**Hand-driven lead screw linear module**

**Who needs it**
- Machine fitters who move guides, sensors and stops at each product change. Today they slacken bolts and use a ruler.
- The module sits behind a machine plate. The operator works at the plate's edge and looks from the plate's side.

**What it must do**
- Travel: at least 45 mm, driven by hand.
- Show position to 0.1 mm with no power supply. The same readout must suit later versions with up to 300 mm of travel.
- Lost motion on reversing: at most 0.3 mm when new.
- Setting against 100 N: at most 0.3 Nm at the hand drive.
- Standing loads: 600 N along the travel, either way, and 2,500 N centred on the moving part, towards the plate.
- Stay put under standing load. A lock worked without tools must also resist 1.5 Nm at the hand drive.

**Fits**
- Plate: four holes, 70 mm across and 110 mm along. Customers use M8 screws through the plate, or M6 screws from the open side.
- Load: two M6 screws, 73 mm apart.

**Limits**
- Plate to load face: at most 40 mm.
- Overall: 240 mm long, 105 mm wide, 1.1 kg.
- The drive end may overhang the plate's edge and stand up to 15 mm past the mounting face.
- Dry, dusty indoor use. Nobody will lubricate it.

**Business**
- 2,000 a year.
- Works cost: €110 or less.
- We make machine elements. We have no thread rolling and no moulds with rotating cores.

**Design reasoning**

## What the hole pattern and the loads fix

The end supports are centred on holes 110 mm apart. Travel is therefore 110 mm less one support and the carriage. For 45 mm of travel those two may total 65 mm. I make each 30 mm long, which gives 50 mm of travel and a 140 mm frame.

The load screws are 73 mm apart. With 10 mm counterbores they span 83 mm, so the blocks are 85 mm wide.

The design cases are:
- 2,500 N towards the plate, or 1,250 N on each of two guides
- 600 N along the screw, either way
- 100 N while the hand is turning

The load entries in the program, 2,800 N and 700 N, lie a little above the first two.

## Choosing the guide, the readout and the lock

| Choice | Taken | Rejected, and why |
|---|---|---|
| Arrangement | Two shafts with the screw between them, in one plane | Screw below the shafts: a 26 mm collar recess, a 12 mm shaft bore and three 3 mm walls make 47 mm, over the 40 mm limit |
| Bearings | Dry polymer liners | 12 mm ball bushings: typically about 0.6 kN static against 1.25 kN here. Two per shaft are too long for the carriage. They also need grease and cost more |
| Readout | Geared number wheels | Scale and ring: the operator must add two readings. Electronic: needs power |
| Lock | Jaws on the screw | Lock on the carriage: it travels, and it sits behind the plate |

## Guides that carry 2,500 N and stay light

The shafts are 12 mm and span 80 mm between the blocks. Taken as simply supported, the stress is 1,250 × 80 / 4 / 168 mm³ = 149 MPa. 6061-T6 yields at about 275 MPa. Mid-span sag lies between 0.05 mm with fixed ends and 0.19 mm with free ends.

Steel shafts would add about 160 g to an estimated 950 g and break the mass limit. The shafts are therefore hard-anodised aluminium, which also suits dry polymer.

Each liner is 27 mm long. Its pressure is 1,250 / (12.05 × 27) = 3.8 MPa, or nearly 6 MPa once the dust grooves are deducted.

Blocks and carriage are single pieces, slit 1.5 mm wide from each shaft bore out to the side. M5 screws across the slits lock the shafts in the end blocks. In the carriage they take up the liners' 0.07 mm of play. The load towards the plate bears on solid metal and does not pull on these screws.

## Screw, nut and thrust

Tr10x2 has a lead angle of atan(2 / 9π) = 4.05°. At a friction of 0.15 on 15° flanks the friction angle is 8.8°, so the load cannot drive the screw back. A 3 mm lead would raise the angle to 6.4° and cut that margin.

Torque at 100 N:
- Thread: 100 × 4.5 mm × tan 12.9° = 0.10 Nm
- Collar: 100 × 7 mm × 0.15 = 0.11 Nm

The total is 0.21 Nm, or about 16 N at the rim of a 27 mm knob. The screw axis is 16 mm from the load face, so the knob clears that plane by 2.5 mm.

The nut has about 8.4 working turns of 27.5 mm² each. At 600 N that is 2.6 MPa.

The far block takes all the thrust. A threaded collar sits on each side of its 8 mm web and bears on a bush flange, at 600 / 155 mm² = 3.9 MPa. The collars lie in 26 mm recesses, so the carriage can reach the block's face. A 2 mm wall beside each recess sets the shafts 42 mm apart. The near block only guides the screw, which can grow with heat.

## Counting to a tenth without power

A hollow shaft on the screw turns a lay gear at 24/8, and that turns the tenths wheel at 18/27. The product is 2. The tenths wheel turns twice for each 2 mm turn, so once per millimetre. Three digit wheels follow, enough for the later 300 mm versions. The carry pinions sit inside the 15 mm drums, so the wheels stand close together at 5 mm pitch.

The window faces the plate's side and tilts 18° towards the knob. The clamp and counter stand up to 12.5 mm past the mounting face.

## A lock that leaves the setting alone

Two plastic jaws close on the plain end of the screw. A stock M6 lever draws them together 9.5 mm above the axis, and they hinge about 7.2 mm below it. With 400 N in the stud, each jaw presses with 400 × 16.7 / 7.2 = 928 N. At a friction of 0.2 the grip is 2 × 0.2 × 928 × 4.975 mm = 1.8 Nm.

The lever can be lifted and set back as the jaws wear. Past open, it meets the drive block, so its screw cannot shake out.

## Pieces, materials and processes

| Pieces | Material | Process and what it asks |
|---|---|---|
| End blocks, carriage | 6061-T6 | Milled, anodised; bores in one set-up |
| Guide shafts | 6061-T6 | Ground, hard anodised; chamfered ends |
| Lead screw | Stainless 303 | Thread cut on the lathe, as we cannot roll it; 4 mm run-out relief |
| Thrust collars | 42CrMo4 | Turned, slit, blackened |
| Liners, nut | Acetal, PTFE-filled grade | Moulded; the nut's thread is cut afterwards |
| Clamp body | PA6-GF30 | Moulded; a slide forms the lever's hole |
| Counter frame, housing, carriers | ABS | Moulded; even walls |
| Window | Acrylic | Moulded |
| Number wheels | Acetal | Moulded, teeth along the pull |
| Carry pinions | PA6 | Moulded |
| Hollow shaft | 11SMnPb30 | Turned, hobbed |
| Lay gear | Acetal | Turned, hobbed; its 45° helix would need a rotating core |
| Axles | Stainless 304 | Cut wire |
| Knob | 6061-T6 | Fluted bar, sawn and turned |
| Knob cap | 5052-H32 | Laser cut |

Flanged bushes, screws, the clamping lever, its spacer and its square nut are bought.

## Order of assembly

1. Snap the liners into the carriage; fit the nut, shafts and pinch screws.
2. Run in the lead screw. Add the inner collar, the thrust block with its two bushes and the outer collar, and set the end play.
3. Add the drive block with its bush, align the frame and tighten it.
4. Fit the clamp body loosely, with its nut, spacer and lever. Lock the jaws to centre it, then tighten its screws.
5. Build the counter, close and cement its case, and slide it on.
6. Zero the counter with the carriage at the far block, and lock it. Fit the knob and cap.

## Check against the brief

| Target | Verdict |
|---|---|
| Travel 45 mm | Met: 50 mm |
| Reading to 0.1 mm, 300 mm range | Met by the gearing: wheels count to 999.9; the numerals have still to be printed on them |
| Lost motion 0.3 mm | Met if the end play is set to 0.1 mm: 0.1 thread + 0.1 end play = 0.2 mm |
| 0.3 Nm at 100 N | To be tested: 0.21 Nm calculated for thread and collar; the liners and the counter add drag |
| 600 N along, 2,500 N to the plate | Shafts met by calculation: the 600 N acts 16 mm off the screw and tilts the carriage, which brings them to about 165 MPa of 275 MPa. Acetal not shown: the liners' ends reach about 11 MPa, and one way the nut hangs on two screw heads at about 10 MPa; both must be checked against the grade's creep limit before release |
| No creep under load | Met while thread friction exceeds 0.07, or about 0.03 with the collar's friction counted, against 0.15 assumed; vibration needs the lock |
| Lock 1.5 Nm | To be tested, also after a long time locked, as plastic jaws relax: 1.8 Nm calculated |
| Hole patterns | Met: 70 × 110 mm with M8 threads that let an M6 through, and 73 mm with M6 threads |
| Plate to load 40 mm | Met: 34 mm |
| 240 × 105 mm | Met: 214.5 × about 94 mm, lever included |
| 15 mm past the mounting face | Met: 12.5 mm |
| 1.1 kg | Met by estimate: 950 g |
| Dry, dusty, unlubricated | Dry bearings, grooved liners, closed counter; wear to be tested |
| €110 | Not costed; quotes for moulds, machining and bought parts must settle it before release. Plain liners, stock hardware and one block section serve it; ten moulds at this volume are the main risk |

Trade-offs I accept, except where noted:
- The pinch screws face the plate, so the play is set before mounting.
- The lock holds the screw but not the 0.2 mm of lost motion. Settings should be approached from one side.
- Moving a full 600 N would take about 1.25 Nm, which is hard on this knob.
- The opening lever swings about 20 mm past the load face, so a long load plate must clear it. Whether customers' plates do is still to be asked; if not, the lever must be shortened or moved.
- A hard pull on the lever puts about 2.7 kN in the stud. Jaw stress is then an estimated 90 MPa against 110 MPa for moist material, and needs a test. This one I do not accept yet: the stress lasts as long as the lock is on, so creep has to be worked out too, and the jaws thickened if they fail.

design.py (build123d, millimetres) builds the pieces and their assembly, and ends with product, the parts list, where each made piece names the folder of its shop programs. Its other words: bodies: what moves as one, the first standing still; joins: how the copies of a body hold; joints: a tree, each at 0 in the pose drawn; after: joints that move first; holds_by: the pair that keeps a setting, or hand, or load; stops: copies that meet at the end of a range; couples: gears, screws, belts and cables; followers: pushed along until they touch; order: each copy with the way it comes from, and how far; show: about six seconds of the product at work; stands: false if it is held, hung or bolted down; mounted: what a wall, door or bench holds; pushed: stays until it is moved on; carries: the load of its use; yearly: how many are made in a year; spec: the ratings, loads, sizes and flows of such a product; lead: screwed in along its way. Part 1 of 2:

FILE: design.py
"""Hand-driven lead screw linear module with screw clamp and position counter."""
from math import acos, atan2, cos, degrees, pi, radians, sin, sqrt, tan

from build123d import *


# Fasteners; the carriage's pinch screws and the nut, flange and set screws go in with threadlocker
# Heads that bear on plastic are tightened lightly: the nut screws to 0.5 Nm, the flange screws to 0.6 Nm
CLEAR = {3: 3.4, 4: 4.5, 5: 5.5, 6: 6.6}  # clearance holes, ISO 273
CORE = {3: 2.5, 4: 3.3, 5: 4.2, 6: 5, 8: 6.8}  # tap drills
PITCH = {3: 0.5, 4: 0.7, 5: 0.8, 6: 1, 8: 1.25}
CAP_HEAD = {3: (5.5, 2.5), 4: (7, 3), 5: (8.5, 4)}  # ISO 4762: head, key
SET_D, HUB_SET_L, KNOB_SET_L = 4, 4, 6  # ISO 4026

# End blocks and carriage; heights count from the screw's axis
STROKE = 50
BLOCK_L, BLOCK_W, BLOCK_H, EDGE = 30, 85, 32, 0.5
FRAME_L = 3 * BLOCK_L + STROKE
BLOCK_TOP, CARRIAGE_TOP = 18, 16
AXIS_Z = BLOCK_H - CARRIAGE_TOP
SHAFT_D, SHAFT_PITCH, SLIT = 12, 42, 1.5
SHAFT_GROUND = 11.96  # hard anodising brings it to 12 h8
FIT, PLAY, GAP = 0.05, 0.2, 0.1  # running clearance when machined, when moulded, and endwise
PINCH_D, PINCH_L, PINCH_GRID = 5, 20, (19, 64)
HEAD_BORE, HEAD_DEPTH = 9, 6
PINCH_TAP, PINCH_DRILL = 27.5, 29.5
MOUNT_D, MOUNT_PITCH, MOUNT_TAP = 8, 70, 16  # M8 mounting threads
MOUNT_BORE, MOUNT_DEPTH = 11, 6.4  # for the head of an ISO 4762 M6
LOAD_D, LOAD_PITCH, LOAD_TAP = 6, 73, 14  # M6 threads for the load
LOAD_BORE, LOAD_DEPTH = 10, 6
RECESS_D, RECESS_DEPTH, BREAK = 26, 11, 0.3
KEY_HOLE = 5.5
POCKET_W, POCKET_L = 16.5, 20
PASSAGE = 11  # round the lead screw behind the nut

# Liners and bushes
DRAFT = 0.5
LINER_D, LINER_BORE, LINER_L = 14, 12.05, 27  # the carriage's pinch screws set the play
FLUTES, FLUTE_R, FLUTE_DEPTH = 10, 1.2, 0.15
RIB_D, RIB_W, GROOVE_D, GROOVE_W = 14.6, 2.8, 14.8, 3
PIP_HOLE, PIP_D, PIP_H = 3.5, 3, 0.8
LINER_SLIT = 4  # pinched shut, it lets rib and pip pass the bore; it lies sideways, out of the load
BUSH_D, BUSH_FLANGE, BUSH_T = 12, 18, 1  # flanged plain bushes 10 x 12 in H7 seats
THRUST_BUSH_L, GUIDE_BUSH_L = 4, 15
BUSH_SINK_D, BUSH_SINK = 19, 1.2

# Lead screw, DIN 103 Tr10x2, with its nut and collars
SCREW_D, LEAD, ROOT_D, FLANK, ROOT_W = 10, 2, 7.5, 15, 0.6  # cut into a relief, where the trade rolls it
MINOR_D, NUT_ROOT_D, NUT_ROOT_W, MOUTH_D = 8, 10.5, 0.7, 10.6  # inside thread, with 0.1 of backlash
JOURNAL, THREAD_DEPTH = SCREW_D - FIT, (SCREW_D - ROOT_D) / 2
SCREW_FROM, THREAD_FROM, SCREW_TO, RELIEF_W = -72, 28, 138, 4  # plain from the drive block to the knob
FLAT_L, FLAT_DEPTH = 13, 0.5  # for the knob's set screw
NUT_L, NUT_W, NUT_H, NUT_R = 19.5, 16, 31.6, 1
NUT_SCREW_PITCH, NUT_SCREW_L, NUT_SINK = 21, 22, 5.5
NUT_CORE, NUT_CORE_GRID, NUT_CORE_L = (9.4, 2.4), (19.2, 10.6), 12.5  # coring
NUT_PIN_D, NUT_PIN_GRID = 2.8, (11.6, 10.6)  # deeper coring beside the thread
GATE_D, GATE_DEPTH = 3, 0.1
COLLAR_D, COLLAR_L, COLLAR_HINGE = 24, 8, 1.5
COLLAR_ROOT_W = 0.8  # its thread is only as deep as the screw is thick, so that it grips the crests
COLLAR_SCREW_D, COLLAR_SCREW_L, COLLAR_ARM, COLLAR_SEAT, COLLAR_BORE = 3, 8, 8.5, 2.75, 6
COLLAR_X = BLOCK_L / 2 - RECESS_DEPTH + BUSH_T + FIT + COLLAR_L / 2  # from the middle of the thrust block

# Clamp body; its front has the counter's outline
CASE_W, CASE_H, CASE_TOP, CASE_R = 32, 45, 30, 3.5
CLAMP_L, CLAMP_WALL, BAND_L, BAND_STEP = 21, 2.5, 6, 0.5
FLANGE_W, FLANGE_H, FLANGE_T, FLANGE_R, FLANGE_RIM = 61, 30, 6.5, 5, 1.6
FLANGE_SCREW_D, FLANGE_SCREW_L, FLANGE_GRID, SIGHT_HOLE, SIGHT_BOSS = 4, 10, (44, 19), 6, 8.8
FLANGE_TAP, FLANGE_DRILL = 9.5, 12
JAW_W, JAW_L, JAW_TOP, JAW_SLIT, JAW_STEM, JAW_RIB = 19, 20.5, 16, 2, 3, 1.8  # sized for the lever's full 2.7 kN
JAW_SEAT, JAW_CORE, JAW_CORE_L = 9.3, (3, 7.5), 8  # flat seats for spacer and nut, and coring from behind
CLAMP_SCREW_D, CLAMP_SCREW_L, CLAMP_AT, CLAMP_PORT = 6, 35, (-14, 9.5), 12.6  # stud of a stock adjustable lever
SQUARE_AF, SQUARE_T = 10, 5  # DIN 557 M6, caged in the far wall
SPACER_D, SPACER_BORE, SPACER_L = 12, 6.4, 10  # spreads the lever's force on the jaw
LEVER_SEAT, LEVER_HUB, LEVER_BUTTON = (10, 4), (14, 12, 22), (8, 3)  # diameters and height
LEVER_ARM = [(0, 19, 9, 11), (14, 24.5, 8, 7), (32, 29, 8.5, 5), (45, 29.5, 9, 5)]  # reach, height over the seat, width, depth
CLAMP_TURN, CLAMP_STOP = 110, 132
PEG_D, PEG_L, PEG_Z, PAD_D, PAD_T = 6, 5, 22, 12, 2.5

# Counter case; x counts from its back face
BACK_L, CASE_L, WALL = 3, 27, 1.5
SLOPE_X, SLOPE = -14.5, 18
WINDOW_L, WINDOW_W, WINDOW_R, WINDOW_AT, WINDOW_TAPER, LENS_R, LENS_RISE = 24, 8.5, 2, 5, 20, 25, 0.4
LIP_L, LIP_T, LIP_GAP = 1.5, 1.2, 0.1
LABEL, LABEL_Z, LABEL_DEPTH = (23, 10), 17, 0.2  # sunk field on the front
CHEEK_L, CHEEK_FROM, CHEEK_TO, CHEEK_T = 19, 7.5, 24, 1.4
HUB_D, HUB_END, HUB_SET_X, HUB_SET_ANGLE = 20, 34, 30.5, 14
NECK_D, STEP_D, SHOULDER_D, SHOULDER_L = 14, 15.5, 22, 1.5
STEP_X, SHOULDER_X = BACK_L + PLAY, CASE_L - WALL - PLAY - GAP

# Counter gearing: 24/8 x 18/27 turns the tenths wheel twice a turn
MODULE, PRESSURE, BACKLASH = 0.5, 20, 0.06  # backlash off each tooth
DRIVE_TEETH, CROSS_TEETH, HELIX, HELICAL_W = 24, 8, 45, 4  # crossed helical pair
LAY_TEETH, TENTHS_TEETH, LAY_W, TENTHS_W, LAY_D = 18, 27, 1.2, 1.7, 4.3
BOSS_L = 0.2  # takes the gears' end thrust near their axles
AXLE_D, AXLE_L, AXLE_FLAT = 2.5, 28.5, 0.5  # shut in by the housing; the flat keys the carriers

# Counter wheels: closed drums, with the carry inside them
WHEEL_D, WHEEL_PITCH, TENTHS_L = 15, 5, 8.4
TICKS, TICK_W, TICK_DEPTH, TICK_L = 20, 0.4, 0.2, (2.2, 1.5)  # as many long as short
WHEEL_HUB, WHEEL_HOLLOW, WHEEL_WEB, WHEEL_BORE = 4.6, 10.2, 0.8, 4.5
RING_TEETH, RING_TIP, RING_ROOT, RING_GAP = 20, 11.4, 13.4, 1  # inside teeth on the driven side
CARRY_DEPTH, CARRY_W, LOCK_D, LOCK_W = 2.1, 2.9, 11.8, 0.9  # two carry teeth over a locking ring on the other
LEAVES, LEAF_R, LEAF_W, PINION_AT = 6, 2, 0.7, 4.2  # round-ended leaves, module 0.6
PINION_L, PINION_HUB, PINION_BORE = 2.9, 2.5, 1.3
CARRIER_D, CARRIER_NOSE, CARRIER_POCKET, CARRIER_GRIP, CARRY_PLAY = 10.8, 6, 5.1, 0.03, 0.15
NOSE_L = PINION_L + GAP
WHEEL_X, WHEEL_Z, STACK_FROM = -16.3, 19.3, -12.9  # under the middle of the window
STACK_L = TENTHS_L + 3 * WHEEL_PITCH
CARRIER_FROM = STACK_FROM + TENTHS_L - CARRY_DEPTH + GAP
LAY_FROM, LAY_L = STACK_FROM + GAP, STACK_L - 2 * GAP
LAY_Z = MODULE * (DRIVE_TEETH + CROSS_TEETH) / cos(radians(HELIX)) / 2
LAY_X = WHEEL_X + sqrt((MODULE * (LAY_TEETH + TENTHS_TEETH) / 2) ** 2 - (WHEEL_Z - LAY_Z) ** 2)

# Knob
KNOB_D, KNOB_L, KNOB_X, KNOB_EDGE = 27, 17, -57.5, 0.6
KNURLS, KNURL_DEPTH = 84, 0.35
KNOB_SET_X, KNOB_SET_ANGLE = 5.5, 42
THREAD_SHIFT = LEAD * KNOB_SET_ANGLE / 360  # of the lead screw's grooves, on the side of its flat
CAP_D, CAP_T = 21, 0.5

UP = (Align.CENTER, Align.CENTER, Align.MIN)
DOWN = (Align.CENTER, Align.CENTER, Align.MAX)
SLOPE_PLANE = Plane(Pos(SLOPE_X, 0, CASE_TOP) * Rot(0, -SLOPE, 0) * Pos(-WINDOW_AT, 0, 0))


def end_face(x, way):
    """The plane across the screw at x that looks along way (1 or -1); its y is up."""
    return Plane((x, 0, 0), x_dir=(0, way, 0), z_dir=(way, 0, 0))


def slit_block(top, bore):
    """What the blocks and the carriage share: two slit bores and four pinch screws."""
    with BuildPart() as block:
        with Locations((0, 0, top)):
            Box(BLOCK_L, BLOCK_W, BLOCK_H, align=DOWN)
        chamfer(block.edges(), EDGE)
        with BuildSketch(Plane.YZ):
            with GridLocations(SHAFT_PITCH, 0, 2, 1):
                Circle(bore / 2)
            with GridLocations(BLOCK_W, 0, 2, 1):
                Rectangle(BLOCK_W - SHAFT_PITCH, SLIT)
        extrude(amount=BLOCK_L, both=True, mode=Mode.SUBTRACT)
        with Locations((0, 0, top)), GridLocations(*PINCH_GRID, 2, 2):
            CounterBoreHole(CLEAR[PINCH_D] / 2, HEAD_BORE / 2, HEAD_DEPTH, top)
            Hole(PINCH_D / 2, PINCH_TAP)
            Hole(CORE[PINCH_D] / 2, PINCH_DRILL)
    return block.part


def end_block():
    with BuildPart() as block:
        add(slit_block(BLOCK_TOP, SHAFT_D))
        with Locations(Plane.YZ):
            Hole(BUSH_D / 2)
        with Locations((0, 0, BLOCK_TOP)), GridLocations(0, MOUNT_PITCH, 1, 2):
            Hole(MOUNT_D / 2, MOUNT_TAP)
        with Locations(-Plane.XY.offset(BLOCK_TOP - BLOCK_H)), GridLocations(0, MOUNT_PITCH, 1, 2):
            CounterBoreHole(CORE[MOUNT_D] / 2, MOUNT_BORE / 2, MOUNT_DEPTH)
    return block.part


def make_drive_block():
    with BuildPart() as block:
        add(end_block())
        with Locations(end_face(-BLOCK_L / 2, -1)):
            Hole(BUSH_SINK_D / 2, BUSH_SINK)
            with GridLocations(*FLANGE_GRID, 2, 2):
                Hole(FLANGE_SCREW_D / 2, FLANGE_TAP)
                Hole(CORE[FLANGE_SCREW_D] / 2, FLANGE_DRILL)
    return block.part


def make_thrust_block():
    with BuildPart() as block:
        add(end_block())
        with Locations(end_face(BLOCK_L / 2, 1), end_face(-BLOCK_L / 2, -1)):
            CounterSinkHole(RECESS_D / 2, RECESS_D / 2 + BREAK, RECESS_DEPTH, 90)
        with Locations((-COLLAR_X, COLLAR_ARM, BLOCK_TOP)):  # lets a key reach the inner collar
            Hole(KEY_HOLE / 2, BLOCK_TOP)
    return block.part


def make_carriage():
    with BuildPart() as carriage:
        add(slit_block(CARRIAGE_TOP, LINER_D))
        with Locations((BLOCK_L / 2, 0, 0)):
            Box(2 * POCKET_L, POCKET_W, BLOCK_H, mode=Mode.SUBTRACT)
        flanks = carriage.faces().filter_by(Axis.Y).filter_by_position(Axis.Y, -POCKET_W, POCKET_W)
        chamfer(flanks.edges().filter_by_position(Axis.X, 0, BLOCK_L), EDGE)
        with Locations(Plane.YZ):
            Hole(PASSAGE / 2)
            with GridLocations(0, NUT_SCREW_PITCH, 1, 2):
                Hole(PINCH_D / 2)
            with GridLocations(SHAFT_PITCH, 0, 2, 1):
                Cylinder(GROOVE_D / 2, GROOVE_W, mode=Mode.SUBTRACT)
        with Locations((0, 0, CARRIAGE_TOP)):
            with GridLocations(0, SHAFT_PITCH, 1, 2):
                Hole(PIP_HOLE / 2, CARRIAGE_TOP)
            with GridLocations(0, LOAD_PITCH, 1, 2):
                CounterBoreHole(CORE[LOAD_D] / 2, LOAD_BORE / 2, LOAD_DEPTH)
        with Locations((0, 0, -AXIS_Z)), GridLocations(0, LOAD_PITCH, 1, 2):
            Hole(LOAD_D / 2, LOAD_TAP)
    return carriage.part


def make_guide_shaft():
    with BuildPart() as shaft:
        Cylinder(SHAFT_GROUND / 2, FRAME_L, align=UP)
        chamfer(shaft.edges().filter_by(GeomType.CIRCLE), BREAK)
    return shaft.part


def make_liner():
    with BuildPart() as liner:
        Cylinder(LINER_D / 2, LINER_L)
        Cylinder(RIB_D / 2, RIB_W)
        with BuildSketch(Plane.YZ):
            Circle(PIP_D / 2)
        extrude(amount=LINER_D / 2 + PIP_H)
        with BuildSketch():
            Circle(LINER_BORE / 2)
            with PolarLocations(LINER_BORE / 2 + FLUTE_DEPTH - FLUTE_R, FLUTES):
                Circle(FLUTE_R)
            Rectangle(LINER_SLIT, RIB_D, align=DOWN[1:])
        extrude(amount=LINER_L, both=True, mode=Mode.SUBTRACT)
    return liner.part


def thread_turn(root_d, root_w, way):
    """One turn of the Tr10x2 groove, which opens outward (way 1) or inward (-1)."""
    root, rise = root_d / 2, THREAD_DEPTH + EDGE
    mouth = root_w / 2 + rise * tan(radians(FLANK))
    with BuildPart() as groove:
        with BuildLine():
            Helix(LEAD, LEAD, root)
        with BuildSketch(Plane.XZ):
            Polygon((root, root_w / 2), (root, -root_w / 2), (root + way * rise, -mouth), (root + way * rise, mouth), align=None)
        sweep(is_frenet=True)
    return groove.part


def thread_phase(x):
    """How far beyond x the screw's next crest stands upward."""
    return (LEAD / 2 - x) % LEAD


def threaded(blank, x, length, root_d, root_w):
    """The blank with an inside Tr10x2 that meshes with the screw at x."""
    turn, turns = thread_turn(root_d, root_w, -1), int(length / LEAD / 2) + 2
    with BuildPart() as piece:
        add(blank)
        Cylinder(MINOR_D / 2, length, rotation=(0, 0, 90), mode=Mode.SUBTRACT)
        with Locations([(0, 0, thread_phase(x) + k * LEAD) for k in range(-turns, turns)]):
            add(turn, mode=Mode.SUBTRACT)
    return piece.part


def countersunk(blank, length):
    """The blank with both mouths of its thread opened to beyond the root."""
    with BuildPart() as piece:
        add(blank)
        with Locations(Plane.XY.offset(length / 2), -Plane.XY.offset(-length / 2)):
            Cone(0, MOUTH_D / 2, MOUTH_D / 2, rotation=(0, 0, 45), align=DOWN, mode=Mode.SUBTRACT)
    return piece.part


def nut_moulding():
    with BuildPart() as nut:
        with BuildSketch():
            RectangleRounded(NUT_H, NUT_W, NUT_R)
        extrude(amount=NUT_L / 2, both=True, taper=DRAFT)
        fillet(nut.faces().filter_by(Axis.Z).edges(), EDGE)
        for way, d, depth in (1, HEAD_BORE, NUT_SINK), (-1, CLEAR[PINCH_D] + PLAY, NUT_L):
            with BuildSketch(Plane.XY.offset(way * NUT_L / 2)), GridLocations(NUT_SCREW_PITCH, 0, 2, 1):
                Circle(d / 2)
            extrude(amount=-way * depth, taper=DRAFT, mode=Mode.SUBTRACT)
        with BuildSketch(Plane.XY.offset(-NUT_L / 2)), GridLocations(*NUT_CORE_GRID, 2, 2):
            SlotOverall(*NUT_CORE)
        extrude(amount=NUT_CORE_L, taper=DRAFT, mode=Mode.SUBTRACT)
        with BuildSketch(Plane.XY.offset(-NUT_L / 2)), GridLocations(*NUT_PIN_GRID, 2, 2):
            Circle(NUT_PIN_D / 2)
        extrude(amount=NUT_L - WALL, taper=DRAFT, mode=Mode.SUBTRACT)
        with Locations(end_face(NUT_H / 2, 1)):
            Hole(GATE_D / 2, GATE_DEPTH)
    return countersunk(nut.part, NUT_L)


def make_lead_nut():
    return threaded(nut_moulding(), NUT_X, NUT_L, NUT_ROOT_D, NUT_ROOT_W)


def make_lead_screw():
    turn = thread_turn(ROOT_D, ROOT_W, 1)
    with BuildPart() as screw:
        with Locations((0, 0, SCREW_FROM)):
            Cylinder(JOURNAL / 2, SCREW_TO - SCREW_FROM, rotation=(0, 0, 90), align=UP)
        chamfer(screw.edges().sort_by(Axis.Z)[0], EDGE)
        chamfer(screw.edges().sort_by(Axis.Z)[-1], THREAD_DEPTH + GAP)
        with BuildSketch(Plane.XY.offset(THREAD_FROM)):
            Circle(SCREW_D)
            Circle(ROOT_D / 2 - GAP, mode=Mode.SUBTRACT)
        extrude(amount=-RELIEF_W, mode=Mode.SUBTRACT)
        with Locations((JOURNAL / 2, 0, SCREW_FROM)):
            Box(2 * FLAT_DEPTH, SCREW_D, 2 * FLAT_L, mode=Mode.SUBTRACT)
        with Locations([(0, 0, z - THREAD_SHIFT) for z in range(THREAD_FROM - LEAD, SCREW_TO + LEAD, LEAD)]):
            add(turn, mode=Mode.SUBTRACT)
    return screw.part


def make_thrust_collar():
    with BuildPart() as collar:
        Cylinder(COLLAR_D / 2, COLLAR_L)
        chamfer(collar.edges().filter_by(GeomType.CIRCLE), BREAK)
        with Locations((0, -COLLAR_HINGE, 0)):
            Box(SLIT, COLLAR_D, COLLAR_L, mode=Mode.SUBTRACT)
        with BuildSketch(end_face(COLLAR_SEAT, 1)):
            SlotCenterPoint((-COLLAR_D / 2, 0), (-COLLAR_ARM, 0), COLLAR_BORE)
        extrude(amount=COLLAR_D, mode=Mode.SUBTRACT)
        with Locations(end_face(COLLAR_SEAT, 1)), Locations((-COLLAR_ARM, 0)):
            Hole(CLEAR[COLLAR_SCREW_D] / 2, COLLAR_SEAT)
            Hole(COLLAR_SCREW_D / 2)
    return threaded(countersunk(collar.part, COLLAR_L), THRUST_X - COLLAR_X, COLLAR_L, SCREW_D, COLLAR_ROOT_W)


def case_outline(x, grow=0):
    """The rounded outline of clamp and counter at x, facing the knob."""
    with BuildSketch(end_face(x, -1), mode=Mode.PRIVATE) as outline, Locations((0, CASE_TOP - CASE_H / 2)):
        RectangleRounded(CASE_W + 2 * grow, CASE_H + 2 * grow, CASE_R + grow)
    return outline.sketch


def jaw_coring():
    with BuildPart() as coring:
        with BuildSketch(end_face(0, -1)), Locations((0, CLAMP_AT[1])), GridLocations((JAW_W + JAW_SLIT) / 2, 0, 2, 1):
            SlotOverall(*JAW_CORE[::-1], rotation=90)
        extrude(amount=JAW_CORE_L, taper=DRAFT)
    return coring.part


def lever_way():
    """A notch in the near wall for the spacer, and the stud's hole through jaws and far wall."""
    with BuildPart() as way:
        with BuildSketch(Plane.XZ.offset(JAW_SEAT)):
            SlotCenterPoint((-CLAMP_L, CLAMP_AT[1]), CLAMP_AT, CLAMP_PORT)
        extrude(amount=FLANGE_W)
        with Locations(Plane.XZ.offset(JAW_SEAT)), Locations(CLAMP_AT):
            Cylinder(CLEAR[CLAMP_SCREW_D] / 2, CASE_W, align=DOWN)
    return way.part


def clamp_moulding():
    lean = CLAMP_L * tan(radians(DRAFT))
    screw_x, screw_z = CLAMP_AT
    cage = SQUARE_AF + PLAY
    with BuildPart() as body:
        with BuildSketch(end_face(0, -1)):
            RectangleRounded(FLANGE_W, FLANGE_H, FLANGE_R)
        extrude(amount=FLANGE_T, taper=DRAFT)
        with BuildSketch(end_face(-FLANGE_T, 1)):
            RectangleRounded(FLANGE_W - 2 * FLANGE_RIM, FLANGE_H - 2 * FLANGE_RIM, FLANGE_R - FLANGE_RIM)
            with GridLocations(FLANGE_GRID[0], 0, 2, 1):
                Circle(SIGHT_BOSS / 2, mode=Mode.SUBTRACT)
        extrude(amount=FLANGE_T - CLAMP_WALL, taper=DRAFT, mode=Mode.SUBTRACT)
        extrude(case_outline(0, lean), CLAMP_L, taper=DRAFT)
        extrude(case_outline(0, BAND_STEP), BAND_L, taper=DRAFT)
        extrude(case_outline(-CLAMP_L, -CLAMP_WALL), -CLAMP_L, taper=DRAFT, mode=Mode.SUBTRACT)
        with BuildSketch(end_face(0, -1)), Locations((0, BLOCK_TOP - EDGE)):  # back wall above the block
            Rectangle(CASE_W - CLAMP_WALL, CASE_TOP - BLOCK_TOP - WALL, align=UP[1:])
        extrude(amount=CLAMP_WALL)
        with BuildSketch(end_face(0, -1)):  # braced fork for the counter's peg
            with Locations((0, PEG_Z)):
                Rectangle(CASE_W - CLAMP_WALL, JAW_RIB)
            with Locations((0, BLOCK_TOP)):
                Rectangle(PEG_D - GAP + 2 * JAW_RIB, CASE_TOP - BLOCK_TOP - WALL, align=UP[1:])
                Rectangle(PEG_D - GAP, CASE_H, mode=Mode.SUBTRACT)
        extrude(amount=CLAMP_L, taper=DRAFT)
        with BuildSketch(end_face(0, -1)) as jaws:  # jaws on a stem, and the nut's cage on the wall beside them
            Circle(JAW_W / 2)
            Rectangle(JAW_STEM, CASE_H - CASE_TOP - WALL, align=DOWN[1:])
            fillet(jaws.vertices().group_by(Axis.Y)[1], JAW_STEM / 2)
            Rectangle(JAW_W, JAW_TOP, align=UP[1:])
            with Locations((CLAMP_WALL - CASE_W / 2, screw_z)), GridLocations(0, SQUARE_AF - PLAY + CLAMP_WALL, 1, 2):
                Rectangle(SQUARE_T - PLAY, CLAMP_WALL)
        extrude(amount=JAW_L, taper=DRAFT)
        with BuildSketch(end_face(-JAW_L, 1)):
            Rectangle(JAW_SLIT, JAW_TOP + EDGE, align=UP[1:])
        extrude(amount=JAW_L, taper=DRAFT, mode=Mode.SUBTRACT)
        with BuildSketch(end_face(screw_x + cage / 2, -1)), Locations((-JAW_SEAT, screw_z)):
            Rectangle(SQUARE_T + PLAY, cage, align=(Align.MAX, Align.CENTER))
        extrude(amount=CLAMP_L, taper=-DRAFT, mode=Mode.SUBTRACT)
        add(jaw_coring(), mode=Mode.SUBTRACT)
        with Locations(Plane.YZ):
            with GridLocations(*FLANGE_GRID, 2, 2):
                Hole(CLEAR[FLANGE_SCREW_D] / 2)
            with GridLocations(FLANGE_GRID[0], 0, 2, 1):
                Hole(SIGHT_HOLE / 2)
        add(lever_way(), mode=Mode.SUBTRACT)
    return body.part


def make_clamp_body():
    with BuildPart() as body:
        add(clamp_moulding())
        with Locations(Plane.YZ):
            Hole(JOURNAL / 2)  # drawn shut on the journal; the free jaws are reamed 10 H7, and spring back to it
    return body.part


def axle_section(d):
    """The wheel axle where it has its flat, which looks along +x."""
    with BuildSketch(mode=Mode.PRIVATE) as section:
        Circle(d / 2)
        split(bisect_by=Plane.YZ.offset(d / 2 - AXLE_FLAT), keep=Keep.BOTTOM)
    return section.sketch


def make_counter_frame():
    lean = -LAY_X * tan(radians(DRAFT))
    inside, seat = -WALL - LIP_GAP, AXLE_D + GAP
    with BuildPart() as frame:
        extrude(case_outline(0), BACK_L)
        extrude(case_outline(0, inside), BACK_L + LIP_L)
        extrude(case_outline(-WALL, inside - LIP_T), CASE_L, mode=Mode.SUBTRACT)
        with BuildSketch(end_face(0, -1)), Locations((-STACK_FROM - STACK_L / 2, CHEEK_FROM)):  # cheeks, each side of the wheels
            with GridLocations(STACK_L + 2 * (GAP - lean) + CHEEK_T, 0, 2, 1):
                Rectangle(CHEEK_T, CHEEK_TO - CHEEK_FROM, align=UP[1:])
        extrude(amount=CHEEK_L, taper=DRAFT)
        with BuildSketch(Plane.YZ), Locations((0, PEG_Z)):
            Circle(PEG_D / 2)
        extrude(amount=PEG_L, taper=DRAFT)
        with BuildSketch(end_face(0, -1)), Locations((0, PEG_Z)):
            Circle(PAD_D / 2)
        extrude(amount=PAD_T, taper=DRAFT)
        with BuildSketch(end_face(0, -1)):  # bearing for the hollow shaft
            Circle(NECK_D / 2 + WALL)
        extrude(amount=BACK_L, taper=DRAFT)
        with Locations(end_face(PEG_L, 1)):
            Hole(NECK_D / 2)
            with Locations((0, PEG_Z)):
                Hole(PEG_D / 2 - LIP_T, PEG_L)
        with Locations(Plane.XZ), Locations((LAY_X, LAY_Z)):
            Hole(seat / 2)
        for way, flat in (1, 0), (-1, AXLE_FLAT):  # open slots for the wheel axle; the narrower one holds its flat
            with BuildSketch(Plane.XZ):
                SlotCenterPoint((-CHEEK_L, WHEEL_Z), (WHEEL_X, WHEEL_Z), seat)
                Rectangle(2 * CASE_L, WHEEL_Z - seat / 2 + flat, align=UP[1:], mode=Mode.SUBTRACT)
            extrude(amount=way * CASE_W, mode=Mode.SUBTRACT)
    return frame.part


def case_form(inset):
    """The counter housing as a solid, or the room in it."""
    with BuildPart() as form:
        with BuildSketch(end_face(-BACK_L, -1)), Locations((0, CASE_TOP - CASE_H / 2)):
            Rectangle(CASE_W - 2 * inset, CASE_H - 2 * inset)
        extrude(amount=CASE_L - BACK_L - inset, taper=DRAFT)
        split(bisect_by=SLOPE_PLANE.offset(-inset), keep=Keep.BOTTOM)
        fillet(form.edges().filter_by(lambda e: e.center().X < SLOPE_X - WALL or abs(e.tangent_at().X) > 0.5), CASE_R - inset)
    return form.part


def pane():
    """The window's tapered seat, through the housing's wall and on outward."""
    grow = 2 * WALL * tan(radians(WINDOW_TAPER))
    with BuildPart() as seat:
        with BuildSketch(Plane.XY.offset(WALL)):
            RectangleRounded(WINDOW_W + grow, WINDOW_L + grow, WINDOW_R + grow / 2)
        extrude(amount=-2 * WALL, taper=WINDOW_TAPER)
    return seat.part


def make_counter_housing():
    with BuildPart() as housing:
        add(case_form(0))
        add(case_form(WALL), mode=Mode.SUBTRACT)
        with BuildSketch(end_face(WALL - GAP - CASE_L, 1)), Locations((0, WHEEL_Z)):  # two ribs keep the wheel axle in its slots
            with GridLocations(CASE_W - 3 * WALL + PLAY, 0, 2, 1):
                Rectangle(WALL, WALL)
        extrude(amount=CASE_L - WALL + WHEEL_X - AXLE_D / 2 + FIT, taper=DRAFT)
        with BuildSketch(end_face(-CASE_L, 1)), Locations((0, LABEL_Z)):
            RectangleRounded(*LABEL, EDGE)
        extrude(amount=LABEL_DEPTH, mode=Mode.SUBTRACT)
        with Locations(Plane.YZ):
            Hole(HUB_D / 2)
        add(SLOPE_PLANE * pane(), mode=Mode.SUBTRACT)
    return housing.part


def make_window():
    with BuildPart() as window:
        with BuildSketch():
            RectangleRounded(WINDOW_W, WINDOW_L, WINDOW_R)
        extrude(amount=WALL, both=True, taper=WINDOW_TAPER)
        with Locations((0, 0, LENS_RISE - LENS_R)):
            Cylinder(LENS_R, CASE_W, rotation=(90, 0, 0), mode=Mode.INTERSECT)
    return window.part


def pitch_radius(teeth, helix=0):
    return MODULE * teeth / cos(radians(helix)) / 2


def gear(teeth, width, helix=0):
    """Involute gear on z = 0, right-handed, with a tooth on +x at mid-width."""
    pitch = pitch_radius(teeth, helix)
    base = pitch / sqrt(1 + (tan(radians(PRESSURE)) / cos(radians(helix))) ** 2)
    root, tip = pitch - 1.25 * MODULE, pitch + MODULE
    twist = degrees(width * tan(radians(helix)) / pitch)

    def involute(r):
        angle = acos(min(1, base / r))
        return tan(angle) - angle

    def flank(r, side):
        angle = (pi / 2 - BACKLASH / MODULE) / teeth + involute(pitch) - involute(r)
        return r * cos(angle), side * r * sin(angle)

    with BuildSketch(mode=Mode.PRIVATE) as tooth:
        with BuildLine():
            foot = max(base, root - GAP)
            for side in 1, -1:
                ThreePointArc(flank(foot, side), flank((foot + tip) / 2, side), flank(tip, side))
            ThreePointArc(flank(tip, 1), (tip, 0), flank(tip, -1))
            Polyline(flank(foot, 1), (root / 2, 0) if foot < root else (0, 0), flank(foot, -1))
        make_face()
    with BuildSketch(mode=Mode.PRIVATE) as section:
        Circle(root)
        with Locations([Rot(0, 0, 360 * k / teeth - twist / 2) for k in range(teeth)]):
            add(tooth.sketch)
    if helix:
        return Solid.extrude_linear_with_rotation(section.face(), (0, 0, 0), (0, 0, width), twist)
    return Solid.extrude(section.face(), (0, 0, width))


def make_hollow_shaft():
    with BuildPart() as shaft:
        for d, start, end in ((NECK_D - PLAY, PLAY, HUB_END), (STEP_D, STEP_X, -LAY_X),
                              (SHOULDER_D, SHOULDER_X - SHOULDER_L, SHOULDER_X), (HUB_D - PLAY, SHOULDER_X, HUB_END)):
            with Locations((0, 0, start)):
                Cylinder(d / 2, end - start, align=UP)
        chamfer(shaft.edges().sort_by(Axis.Z)[-1], EDGE)
        add(Pos(0, 0, -LAY_X - HELICAL_W / 2) * gear(DRIVE_TEETH, HELICAL_W, helix=HELIX))
        Hole(SCREW_D / 2)
        with Locations((0, 0, HUB_SET_X)):
            Cylinder(SET_D / 2, HUB_D, rotation=(0, 90, 0), align=UP, mode=Mode.SUBTRACT)
    return shaft.part


def make_lay_gear():
    with BuildPart() as lay:
        Cylinder(LAY_D / 2, LAY_L, align=UP)
        add(Pos(0, 0, BOSS_L) * gear(LAY_TEETH, LAY_W))
        add(Pos(0, 0, -LAY_FROM - HELICAL_W / 2) * gear(CROSS_TEETH, HELICAL_W, helix=HELIX))
        Hole((AXLE_D + GAP) / 2)
    return lay.part


def drum(start, end):
    """A drum with a locking ring and two carry teeth in its far end, and a notch through the ring between them."""
    with BuildPart() as wheel:
        with Locations((0, 0, start)):
            Cylinder(WHEEL_D / 2, end - start, align=UP)
        with BuildSketch(Plane.XY.offset(end)):
            Circle(RING_ROOT / 2)
            Rectangle(WHEEL_D, CARRY_W, align=(Align.MIN, Align.CENTER), mode=Mode.SUBTRACT)
        extrude(amount=LOCK_W - CARRY_DEPTH, mode=Mode.SUBTRACT)
        with BuildSketch(Plane.XY.offset(end)):
            Circle(LOCK_D / 2)
            Rectangle(RING_ROOT / 2, RING_GAP, align=(Align.MIN, Align.CENTER))
        extrude(amount=-CARRY_DEPTH, mode=Mode.SUBTRACT)
    return wheel.part


def make_digit_wheel():
    length = WHEEL_PITCH - GAP
    with BuildPart() as wheel:
        add(drum(0, length))
        with BuildSketch():
            Circle(RING_TIP / 2)
            with PolarLocations(RING_TIP / 2, RING_TEETH):
                Rectangle(RING_ROOT - RING_TIP, RING_GAP)
        extrude(amount=length - CARRY_DEPTH - WHEEL_WEB, mode=Mode.SUBTRACT)
        Hole(WHEEL_BORE / 2)
    return wheel.part


def make_tenths_wheel():
    start = BOSS_L + TENTHS_W
    with BuildPart() as wheel:
        add(drum(start, TENTHS_L))
        for k, length in enumerate(TICK_L):
            with BuildSketch(Plane.XY.offset(start)), PolarLocations(WHEEL_D / 2, TICKS, k * 180 / TICKS):
                Rectangle(2 * TICK_DEPTH, TICK_W)
            extrude(amount=length, mode=Mode.SUBTRACT)
        add(Pos(0, 0, BOSS_L) * gear(TENTHS_TEETH, TENTHS_W))
        with BuildSketch():
            Circle(WHEEL_HOLLOW / 2)
        extrude(amount=TENTHS_L - CARRY_DEPTH - WALL, taper=DRAFT, mode=Mode.SUBTRACT)
        with BuildSketch():
            Circle(WHEEL_HUB / 2)
        extrude(amount=TENTHS_L - CARRY_DEPTH, taper=-DRAFT)
        Hole((AXLE_D + CARRY_PLAY) / 2)
    return wheel.part


def make_carry_pinion():
    """Every other leaf is long: it locks in the lower wheel's ring, and ends on its web, so the short leaves stay clear of the ring."""
    with BuildPart() as pinion:
        Cylinder(PINION_HUB / 2, PINION_L, align=UP)
        for start, angle in (LOCK_W + PLAY, 0), (0, 180):
            with BuildSketch(Plane.XY.offset(start)), PolarLocations(LEAF_R / 2, LEAVES // 2, angle):
                SlotCenterToCenter(LEAF_R, LEAF_W)
            extrude(amount=PINION_L - start)
        Hole(PINION_BORE / 2)
    return pinion.part


def make_pinion_carrier():
    """A plate with the pinion's pin; its nose butts on the carrier before it, and its back is the next wheel's journal."""
    with BuildPart() as carrier:
        Cylinder(CARRIER_NOSE / 2, NOSE_L, align=UP)
        Cylinder((WHEEL_BORE - CARRY_PLAY) / 2, WHEEL_PITCH, align=UP)
        with Locations((PINION_AT, 0)):
            Hole(CARRIER_POCKET / 2)
        with Locations((0, 0, NOSE_L)):
            Cylinder(CARRIER_D / 2, WHEEL_PITCH - NOSE_L - WHEEL_WEB - PLAY, align=UP)
            with Locations((PINION_AT, 0)):
                Cylinder((PINION_BORE - CARRY_PLAY) / 2, PINION_L - GAP, align=DOWN)
        extrude(axle_section(AXLE_D - CARRIER_GRIP), WHEEL_PITCH, mode=Mode.SUBTRACT)
    return carrier.part


def make_knob():
    with BuildPart() as knob:
        Cylinder(KNOB_D / 2, KNOB_L, align=UP)
        chamfer(knob.edges().filter_by(GeomType.CIRCLE), KNOB_EDGE)
        with BuildSketch(), PolarLocations(KNOB_D / 2, KNURLS):
            RegularPolygon(KNURL_DEPTH, 4)
        extrude(amount=KNOB_L, mode=Mode.SUBTRACT)
        with Locations((0, 0, KNOB_L)):
            CounterBoreHole(SCREW_D / 2, CAP_D / 2, CAP_T)
        with Locations((0, 0, KNOB_SET_X)):
            Cylinder(SET_D / 2, KNOB_D, rotation=(0, 90, 0), align=UP, mode=Mode.SUBTRACT)
    return knob.part


def make_knob_cap():
    with BuildPart() as cap:
        Cylinder((CAP_D - BREAK) / 2, CAP_T, align=UP)
    return cap.part


def make_bush(length):
    with BuildPart() as bush:
        Cylinder(BUSH_D / 2, length - BUSH_T, align=DOWN)
        chamfer(bush.edges().sort_by(Axis.Z)[0], EDGE)
        Cylinder(BUSH_FLANGE / 2, BUSH_T, align=UP)
        Hole(SCREW_D / 2)
    return bush.part


def make_cap_screw(d, length):
    head, key = CAP_HEAD[d]
    with BuildPart() as screw:
        Cylinder(head / 2, d, align=UP)
        Cylinder(d / 2, length, align=DOWN)
        rims = screw.edges().sort_by(Axis.Z)
        chamfer([rims[0], rims[-1]], d / 10)
        with BuildSketch(Plane.XY.offset(d)):
            RegularPolygon(key / 2, 6, major_radius=False)
        extrude(amount=-0.55 * d, mode=Mode.SUBTRACT)
    return screw.part


def make_set_screw(length):
    with BuildPart() as screw:
        Cylinder(SET_D / 2, length, align=DOWN)
        chamfer(screw.edges().sort_by(Axis.Z)[0], EDGE)
        with BuildSketch():
            RegularPolygon(SET_D / 4, 6, major_radius=False)
        extrude(amount=-0.4 * length, mode=Mode.SUBTRACT)
    return screw.part


def make_clamp_nut():
    with BuildPart() as nut:
        Box(SQUARE_AF, SQUARE_AF, SQUARE_T, align=DOWN)
        Hole(CLAMP_SCREW_D / 2)
    return nut.part


def make_clamp_spacer():
    with BuildPart() as spacer:
        Cylinder(SPACER_D / 2, SPACER_L, align=UP)
        Hole(SPACER_BORE / 2)
    return spacer.part


def make_clamp_screw():
    """The steel insert of the clamping lever, with its seat on z = 0."""
    (seat_d, seat_h), (button_d, button_h) = LEVER_SEAT, LEVER_BUTTON
    with BuildPart() as screw:
        Cylinder(CLAMP_SCREW_D / 2, CLAMP_SCREW_L, align=DOWN)
        Cylinder(seat_d / 2, seat_h, align=UP)
        Cylinder(button_d / 2, seat_h + LEVER_HUB[2] + button_h, align=UP)
        rims = screw.edges().sort_by(Axis.Z)
        chamfer([rims[0], rims[-1]], EDGE)
        with BuildSketch(screw.faces().sort_by(Axis.Z)[-1]):
            RegularPolygon(CLAMP_SCREW_D / 4, 6, major_radius=False)
        extrude(amount=-button_h, mode=Mode.SUBTRACT)
    return screw.part


def make_clamp_lever():
    foot, top, height = LEVER_HUB
    with BuildPart() as lever:
        for x, z, width, depth in LEVER_ARM:
            with BuildSketch(Plane.YZ.offset(x)), Locations((0, z)):
                RectangleRounded(width, depth, WALL)
        loft()
        with Locations((0, 0, LEVER_SEAT[1])):
            Cone(foot / 2, top / 2, height, rotation=(0, 0, 180), align=UP)
        Hole(LEVER_BUTTON[0] / 2)
    return lever.part


def make_lay_axle():
    with BuildPart() as axle:
        Cylinder(AXLE_D / 2, AXLE_L)
    return axle.part


def make_wheel_axle():
    with BuildPart() as axle:
        add(make_lay_axle())
        with Locations((AXLE_D / 2, 0, CARRIER_FROM)):
            Box(2 * AXLE_FLAT, AXLE_D, AXLE_L, align=UP, mode=Mode.SUBTRACT)
    return axle.part


# Places in the product
DRIVE_X, CARRIAGE_X, THRUST_X = BLOCK_L / 2, 1.5 * BLOCK_L, FRAME_L - BLOCK_L / 2
NUT_X = 2 * BLOCK_L - POCKET_L + NUT_L / 2
SHAFT_Y = (-SHAFT_PITCH / 2, SHAFT_PITCH / 2)
DIGIT_Y = [STACK_FROM + TENTHS_L + GAP + k * WHEEL_PITCH for k in range(3)]
CARRIER_Y = [CARRIER_FROM + k * WHEEL_PITCH for k in range(3)]
COLLAR_TURN = -720 * COLLAR_X / LEAD  # the outer collar, as its thread leaves it
MESH = degrees(atan2(LAY_X - WHEEL_X, LAY_Z - WHEEL_Z))  # the gears stand tooth in gap, and the counter at 050.0
LAY_TURN = (3 * 180 - HUB_SET_ANGLE * DRIVE_TEETH) / CROSS_TEETH
TENTHS_TURN = MESH - ((LAY_TURN - MESH) * LAY_TEETH + 17 * 360) / TENTHS_TEETH
DIGIT_TURNS = [-(1 + 2 * digit) * 360 / RING_TEETH for digit in (0, 5, 0)]


def leaning(angle):
    return [0, sin(radians(angle)), cos(radians(angle))]


def along(x, way=1, y=0, lean=0):
    """On the screw's axis, or beside it: z along way, x up or leaning toward +y."""
    return Plane((x, y, AXIS_Z), x_dir=leaning(lean), z_dir=(way, 0, 0)).location


def across(x, y, z, turn=0):
    """On an axle of the counter: z along +y, x down and then turned."""
    return Plane((x - CLAMP_L, y, z + AXIS_Z), x_dir=(0, 0, -1), z_dir=(0, 1, 0)).location * Rot(0, 0, turn)


def radial(x, y, z):
    """A screw at that point, with its head toward +x."""
    return Location((x, y, z), (0, 90, 0))

if __name__ == "__main__":
    shaft, liner, collar, thrust_bush = make_guide_shaft(), make_liner(), make_thrust_collar(), make_bush(THRUST_BUSH_L)
    pinch_screw, nut_screw = make_cap_screw(PINCH_D, PINCH_L), make_cap_screw(PINCH_D, NUT_SCREW_L)
    collar_screw, flange_screw = make_cap_screw(COLLAR_SCREW_D, COLLAR_SCREW_L), make_cap_screw(FLANGE_SCREW_D, FLANGE_SCREW_L)
    carrier, digit_wheel, pinion = make_pinion_carrier(), make_digit_wheel(), make_carry_pinion()
    tops = [Pos(x, 0, AXIS_Z + top - HEAD_DEPTH) for x, top in ((DRIVE_X, BLOCK_TOP), (CARRIAGE_X, CARRIAGE_TOP), (THRUST_X, BLOCK_TOP))]
    collars = [along(THRUST_X - COLLAR_X), along(THRUST_X + COLLAR_X, lean=COLLAR_TURN)]
    counter, hub, knob = Pos(-CLAMP_L, 0, AXIS_Z), along(-CLAMP_L, -1, lean=HUB_SET_ANGLE), along(KNOB_X, -1, lean=KNOB_SET_ANGLE)
    clamp = Location((CLAMP_AT[0], 0, AXIS_Z + CLAMP_AT[1]), (90, 0, 0))
    lever = clamp * Pos(0, 0, JAW_SEAT + SPACER_L) * Rot(0, 0, 180)
    assembly = Compound(children=[
        Pos(DRIVE_X, 0, AXIS_Z) * make_drive_block(),  # Drive block-1
        Pos(THRUST_X, 0, AXIS_Z) * make_thrust_block(),  # Thrust block-1
        Pos(CARRIAGE_X, 0, AXIS_Z) * make_carriage(),  # Carriage-1
        *[along(0, y=y) * shaft for y in SHAFT_Y],  # Guide shaft
        *[along(CARRIAGE_X, way, y) * liner for way, y in zip((-1, 1), SHAFT_Y)],  # Liner
        *[top * place * pinch_screw for top in tops for place in GridLocations(*PINCH_GRID, 2, 2)],  # Pinch screw
        along(NUT_X) * make_lead_nut(),  # Lead nut-1
        *[along(NUT_X + NUT_L / 2 - NUT_SINK) * place * nut_screw for place in GridLocations(NUT_SCREW_PITCH, 0, 2, 1)],  # Nut screw
        along(0, lean=KNOB_SET_ANGLE) * make_lead_screw(),  # Lead screw-1
        *[along(THRUST_X + way * (BLOCK_L / 2 - RECESS_DEPTH), way) * thrust_bush for way in (-1, 1)],  # Thrust bush
        along(BUSH_SINK, -1) * make_bush(GUIDE_BUSH_L),  # Guide bush-1
        *[place * collar for place in collars],  # Thrust collar
        *[place * radial(COLLAR_SEAT, -COLLAR_ARM, 0) * collar_screw for place in collars],  # Collar screw
        Pos(0, 0, AXIS_Z) * make_clamp_body(),  # Clamp body-1
        *[along(-CLAMP_WALL, -1) * place * flange_screw for place in GridLocations(*FLANGE_GRID[::-1], 2, 2)],  # Flange screw
        lever * make_clamp_screw(),  # Clamp screw-1
        lever * make_clamp_lever(),  # Clamp lever-1
        clamp * Pos(0, 0, JAW_SEAT) * make_clamp_spacer(),  # Clamp spacer-1
        clamp * Pos(0, 0, -JAW_SEAT) * make_clamp_nut(),  # Clamp nut-1
        counter * make_counter_frame(),  # Counter frame-1
        counter * make_counter_housing(),  # Counter housing-1
        counter * SLOPE_PLANE.location * make_window(),  # Window-1
        hub * make_hollow_shaft(),  # Hollow shaft-1
        hub * radial(JOURNAL / 2 + HUB_SET_L, 0, HUB_SET_X) * make_set_screw(HUB_SET_L),  # Counter set screw-1
        across(WHEEL_X, 0, WHEEL_Z) * make_wheel_axle(),  # Wheel axle-1
        across(LAY_X, 0, LAY_Z) * make_lay_axle(),  # Lay axle-1
        across(LAY_X, LAY_FROM, LAY_Z, LAY_TURN) * make_lay_gear(),  # Lay gear-1
        across(WHEEL_X, STACK_FROM, WHEEL_Z, TENTHS_TURN) * make_tenths_wheel(),  # Tenths wheel-1
        *[across(WHEEL_X, y, WHEEL_Z, turn) * digit_wheel for y, turn in zip(DIGIT_Y, DIGIT_TURNS)],  # Digit wheel
        *[across(WHEEL_X, y, WHEEL_Z) * carrier for y in CARRIER_Y],  # Pinion carrier
        *[across(WHEEL_X, y, WHEEL_Z - PINION_AT) * pinion for y in CARRIER_Y],  # Carry pinion
        knob * make_knob(),  # Knob-1
        knob * radial(JOURNAL / 2 - FLAT_DEPTH + KNOB_SET_L, 0, KNOB_SET_X) * make_set_screw(KNOB_SET_L),  # Knob set screw-1
        knob * Pos(0, 0, KNOB_L - CAP_T) * make_knob_cap(),  # Knob cap-1
    ])


def copies(name, last, first=1):
    return [f"{name}-{k}" for k in range(first, last + 1)]


def put(what, way, travel):
    return {"put": what if isinstance(what, list) else [what], "from": way, "travel": travel}


def on_axle(name, x, z, way=1):
    return {"name": name, "type": "hinge", "on": "frame", "moves": name, "at": [x - CLAMP_L, 0, z + AXIS_Z], "axis": [0, way, 0]}


def made(folder, material, finish, **more):
    return {"folder": folder, "material": material, "finish": finish, **more}


def clamp_thread(male, length):
    return {"male": male, "d": CLAMP_SCREW_D, "pitch": PITCH[CLAMP_SCREW_D], "from": [0, 0, 0], "to": [0, 0, -length]}


LEFT, RIGHT, FRONT, BACK, ABOVE = [-1, 0, 0], [1, 0, 0], [0, -1, 0], [0, 1, 0], [0, 0, 1]
ALLOY, ACETAL, ANODISED = "aluminium 6061-T6", "acetal (POM)", "#565466 anodised aluminium"
BUSH = {"material": "filled pa6 with solid lubricant", "finish": "dark grey plastic"}
LEVER = f"adjustable clamping lever M{CLAMP_SCREW_D} x {CLAMP_SCREW_L}, lever {LEVER_ARM[-1][0]} mm, zinc"
WHEELS = ["Tenths wheel-1", *copies("Digit wheel", 3)]
PLACES = ["units", "tens", "hundreds"]
TURNS = 360 * STROKE / LEAD
product = {
    "name": "Lead screw linear module",
    "yearly": 2000,
    "pieces": {
        "Drive block": made("drive_block", ALLOY, ANODISED),
        "Thrust block": made("thrust_block", ALLOY, ANODISED),
        "Carriage": made("carriage", ALLOY, ANODISED),
        "Guide shaft": made("guide_shaft", ALLOY, "#38342c anodised aluminium"),
        "Liner": made("liner", ACETAL, "#eedca0 plastic", flexible=True),  # order the PTFE-filled bearing grade, which runs dry
        "Lead nut": made("lead_nut", ACETAL, "#f0d29a plastic"),  # order the PTFE-filled bearing grade, which runs dry
        "Lead screw": made("lead_screw", "stainless steel 303", "stainless steel"),
        "Thrust collar": made("thrust_collar", "alloy steel 42CrMo4", "blackened steel"),
        "Clamp body": made("clamp_body", "PA6-GF30", "black plastic"),
        "Counter frame": made("counter_frame", "ABS", "black plastic"),
        "Counter housing": made("counter_housing", "ABS", "#fa4e0a plastic"),
        "Window": made("window", "acrylic", "clear"),
        "Hollow shaft": made("hollow_shaft", "free-cutting steel 11SMnPb30", "blackened steel"),
        "Lay gear": made("lay_gear", ACETAL, "black plastic"),  # hobbed, where the trade has an unscrewing mould
        "Tenths wheel": made("tenths_wheel", ACETAL, "#d8141e plastic"),
        "Digit wheel": made("digit_wheel", ACETAL, "black plastic"),
        "Carry pinion": made("carry_pinion", "PA6", "black plastic"),
        "Pinion carrier": made("pinion_carrier", "ABS", "black plastic"),
        "Wheel axle": made("wheel_axle", "stainless steel 304", "stainless steel"),
        "Lay axle": made("lay_axle", "stainless steel 304", "stainless steel"),
        "Knob": made("knob", ALLOY, "#1e1c1e anodised aluminium"),
        "Knob cap": made("knob_cap", "aluminium 5052-H32", "aluminium"),
        "Thrust bush": {"bought": "flanged plain bush 10 x 12 x 4, flange 18, plastic", "grams": 0.4, **BUSH},
        "Guide bush": {"bought": "flanged plain bush 10 x 12 x 15, flange 18, plastic", "grams": 0.96, **BUSH},
        "Pinch screw": {"bought": f"ISO4762 M{PINCH_D}x{PINCH_L}", "finish": "stainless steel"},
        "Nut screw": {"bought": f"ISO4762 M{PINCH_D}x{NUT_SCREW_L}", "finish": "stainless steel"},
        "Collar screw": {"bought": f"ISO4762 M{COLLAR_SCREW_D}x{COLLAR_SCREW_L}", "finish": "blackened steel"},
        "Flange screw": {"bought": f"ISO4762 M{FLANGE_SCREW_D}x{FLANGE_SCREW_L}", "finish": "blackened steel"},
        "Clamp screw": {"bought": LEVER, "material": "mild steel", "finish": "blackened steel", "grams": 14,
                        "threads": [clamp_thread(True, CLAMP_SCREW_L)]},
        "Clamp lever": {"bought": LEVER, "material": "zinc die casting", "finish": "black powder coat", "grams": 30},
        "Clamp spacer": {"bought": f"steel spacer sleeve {SPACER_BORE} x {SPACER_D} x {SPACER_L}", "material": "mild steel", "finish": "blackened steel", "grams": 6.4},
        "Clamp nut": {"bought": f"square nut DIN 557 M{CLAMP_SCREW_D}", "material": "mild steel", "finish": "zinc steel", "grams": 2.8,
                      "threads": [clamp_thread(False, SQUARE_T)]},
        "Counter set screw": {"bought": f"ISO4026 M{SET_D}x{HUB_SET_L}"},
        "Knob set screw": {"bought": f"ISO4026 M{SET_D}x{KNOB_SET_L}"},
    },
    "bodies": {
        "frame": ["Drive block-1", "Thrust block-1"],
        "carriage": ["Carriage-1", "Lead nut-1", *copies("Liner", 2), *copies("Nut screw", 2), *copies("Pinch screw", 8, 5)],
        "screw": ["Lead screw-1", "Hollow shaft-1", "Knob-1", "Knob cap-1", *copies("Thrust collar", 2), *copies("Collar screw", 2),
                  "Counter set screw-1", "Knob set screw-1"],
        "clamp": ["Clamp screw-1", "Clamp lever-1"],
        "lay": ["Lay gear-1"],
        **{place: [wheel] for place, wheel in zip(["tenths", *PLACES], WHEELS)},
        **{f"carry {k}": [f"Carry pinion-{k}"] for k in (1, 2, 3)},
    },
    "joins": [
        *[[block, shaft, "clamp"] for block in ("Drive block-1", "Thrust block-1") for shaft in copies("Guide shaft", 2)],
        *[[liner, "Carriage-1", "snap"] for liner in copies("Liner", 2)],
        *[[bush, "Thrust block-1", "press"] for bush in copies("Thrust bush", 2)],  # all three bushes come oversize and are drawn as fitted
        ["Guide bush-1", "Drive block-1", "press"],
        *[[collar, "Lead screw-1", "clamp"] for collar in copies("Thrust collar", 2)],
        *[[carrier, "Wheel axle-1", "press"] for carrier in copies("Pinion carrier", 3)],
        ["Counter housing-1", "Counter frame-1", "glue"],  # solvent cement on the lip
        ["Window-1", "Counter housing-1", "glue"],
        ["Knob cap-1", "Knob-1", "glue"],
    ],
    "joints": [
        # At 0 the clamp is locked; the lever opens it downward, and its handle is lifted and set back to take up wear
        {"name": "clamp", "type": "screw", "on": "frame", "moves": "clamp", "at": [CLAMP_AT[0], 0, AXIS_Z + CLAMP_AT[1]], "axis": FRONT,
         "pitch": PITCH[CLAMP_SCREW_D], "range": [0, CLAMP_STOP]},
        {"name": "knob", "type": "hinge", "on": "frame", "moves": "screw", "at": [0, 0, AXIS_Z], "axis": LEFT, "range": [0, TURNS],
         "after": {"clamp": CLAMP_TURN}, "holds_by": ["Clamp body-1", "Lead screw-1"]},  # the thread also locks itself
        {"name": "travel", "type": "slide", "on": "frame", "moves": "carriage", "at": [CARRIAGE_X, 0, AXIS_Z], "axis": RIGHT, "range": [0, STROKE]},
        on_axle("lay", LAY_X, LAY_Z, -1),
        *[on_axle(place, WHEEL_X, WHEEL_Z) for place in ["tenths", *PLACES]],
        *[on_axle(f"carry {k}", WHEEL_X, WHEEL_Z - PINION_AT) for k in (1, 2, 3)],
    ],
    "stops": [
        {"joint": "clamp", "at": CLAMP_STOP, "between": ["Clamp lever-1", "Drive block-1"]},  # so the screw cannot shake out
        {"joint": "travel", "at": 0, "between": ["Carriage-1", "Drive block-1"]},
        {"joint": "travel", "at": STROKE, "between": ["Carriage-1", "Thrust block-1"]},
    ],
    "couples": [
        {"follows": "travel", "drive": "knob", "ratio": LEAD / 360, "between": ["Lead nut-1", "Lead screw-1"]},
        {"follows": "lay", "drive": "knob", "ratio": DRIVE_TEETH / CROSS_TEETH, "between": ["Lay gear-1", "Hollow shaft-1"]},
        {"follows": "tenths", "drive": "lay", "ratio": LAY_TEETH / TENTHS_TEETH, "between": ["Tenths wheel-1", "Lay gear-1"]},
    ],
    "followers": [follower for k, place in enumerate(PLACES, 1) for follower in (
        {"joint": f"carry {k}", "between": [f"Carry pinion-{k}", WHEELS[k - 1]], "pushed": True},
        {"joint": place, "between": [WHEELS[k], f"Carry pinion-{k}"], "pushed": True})],
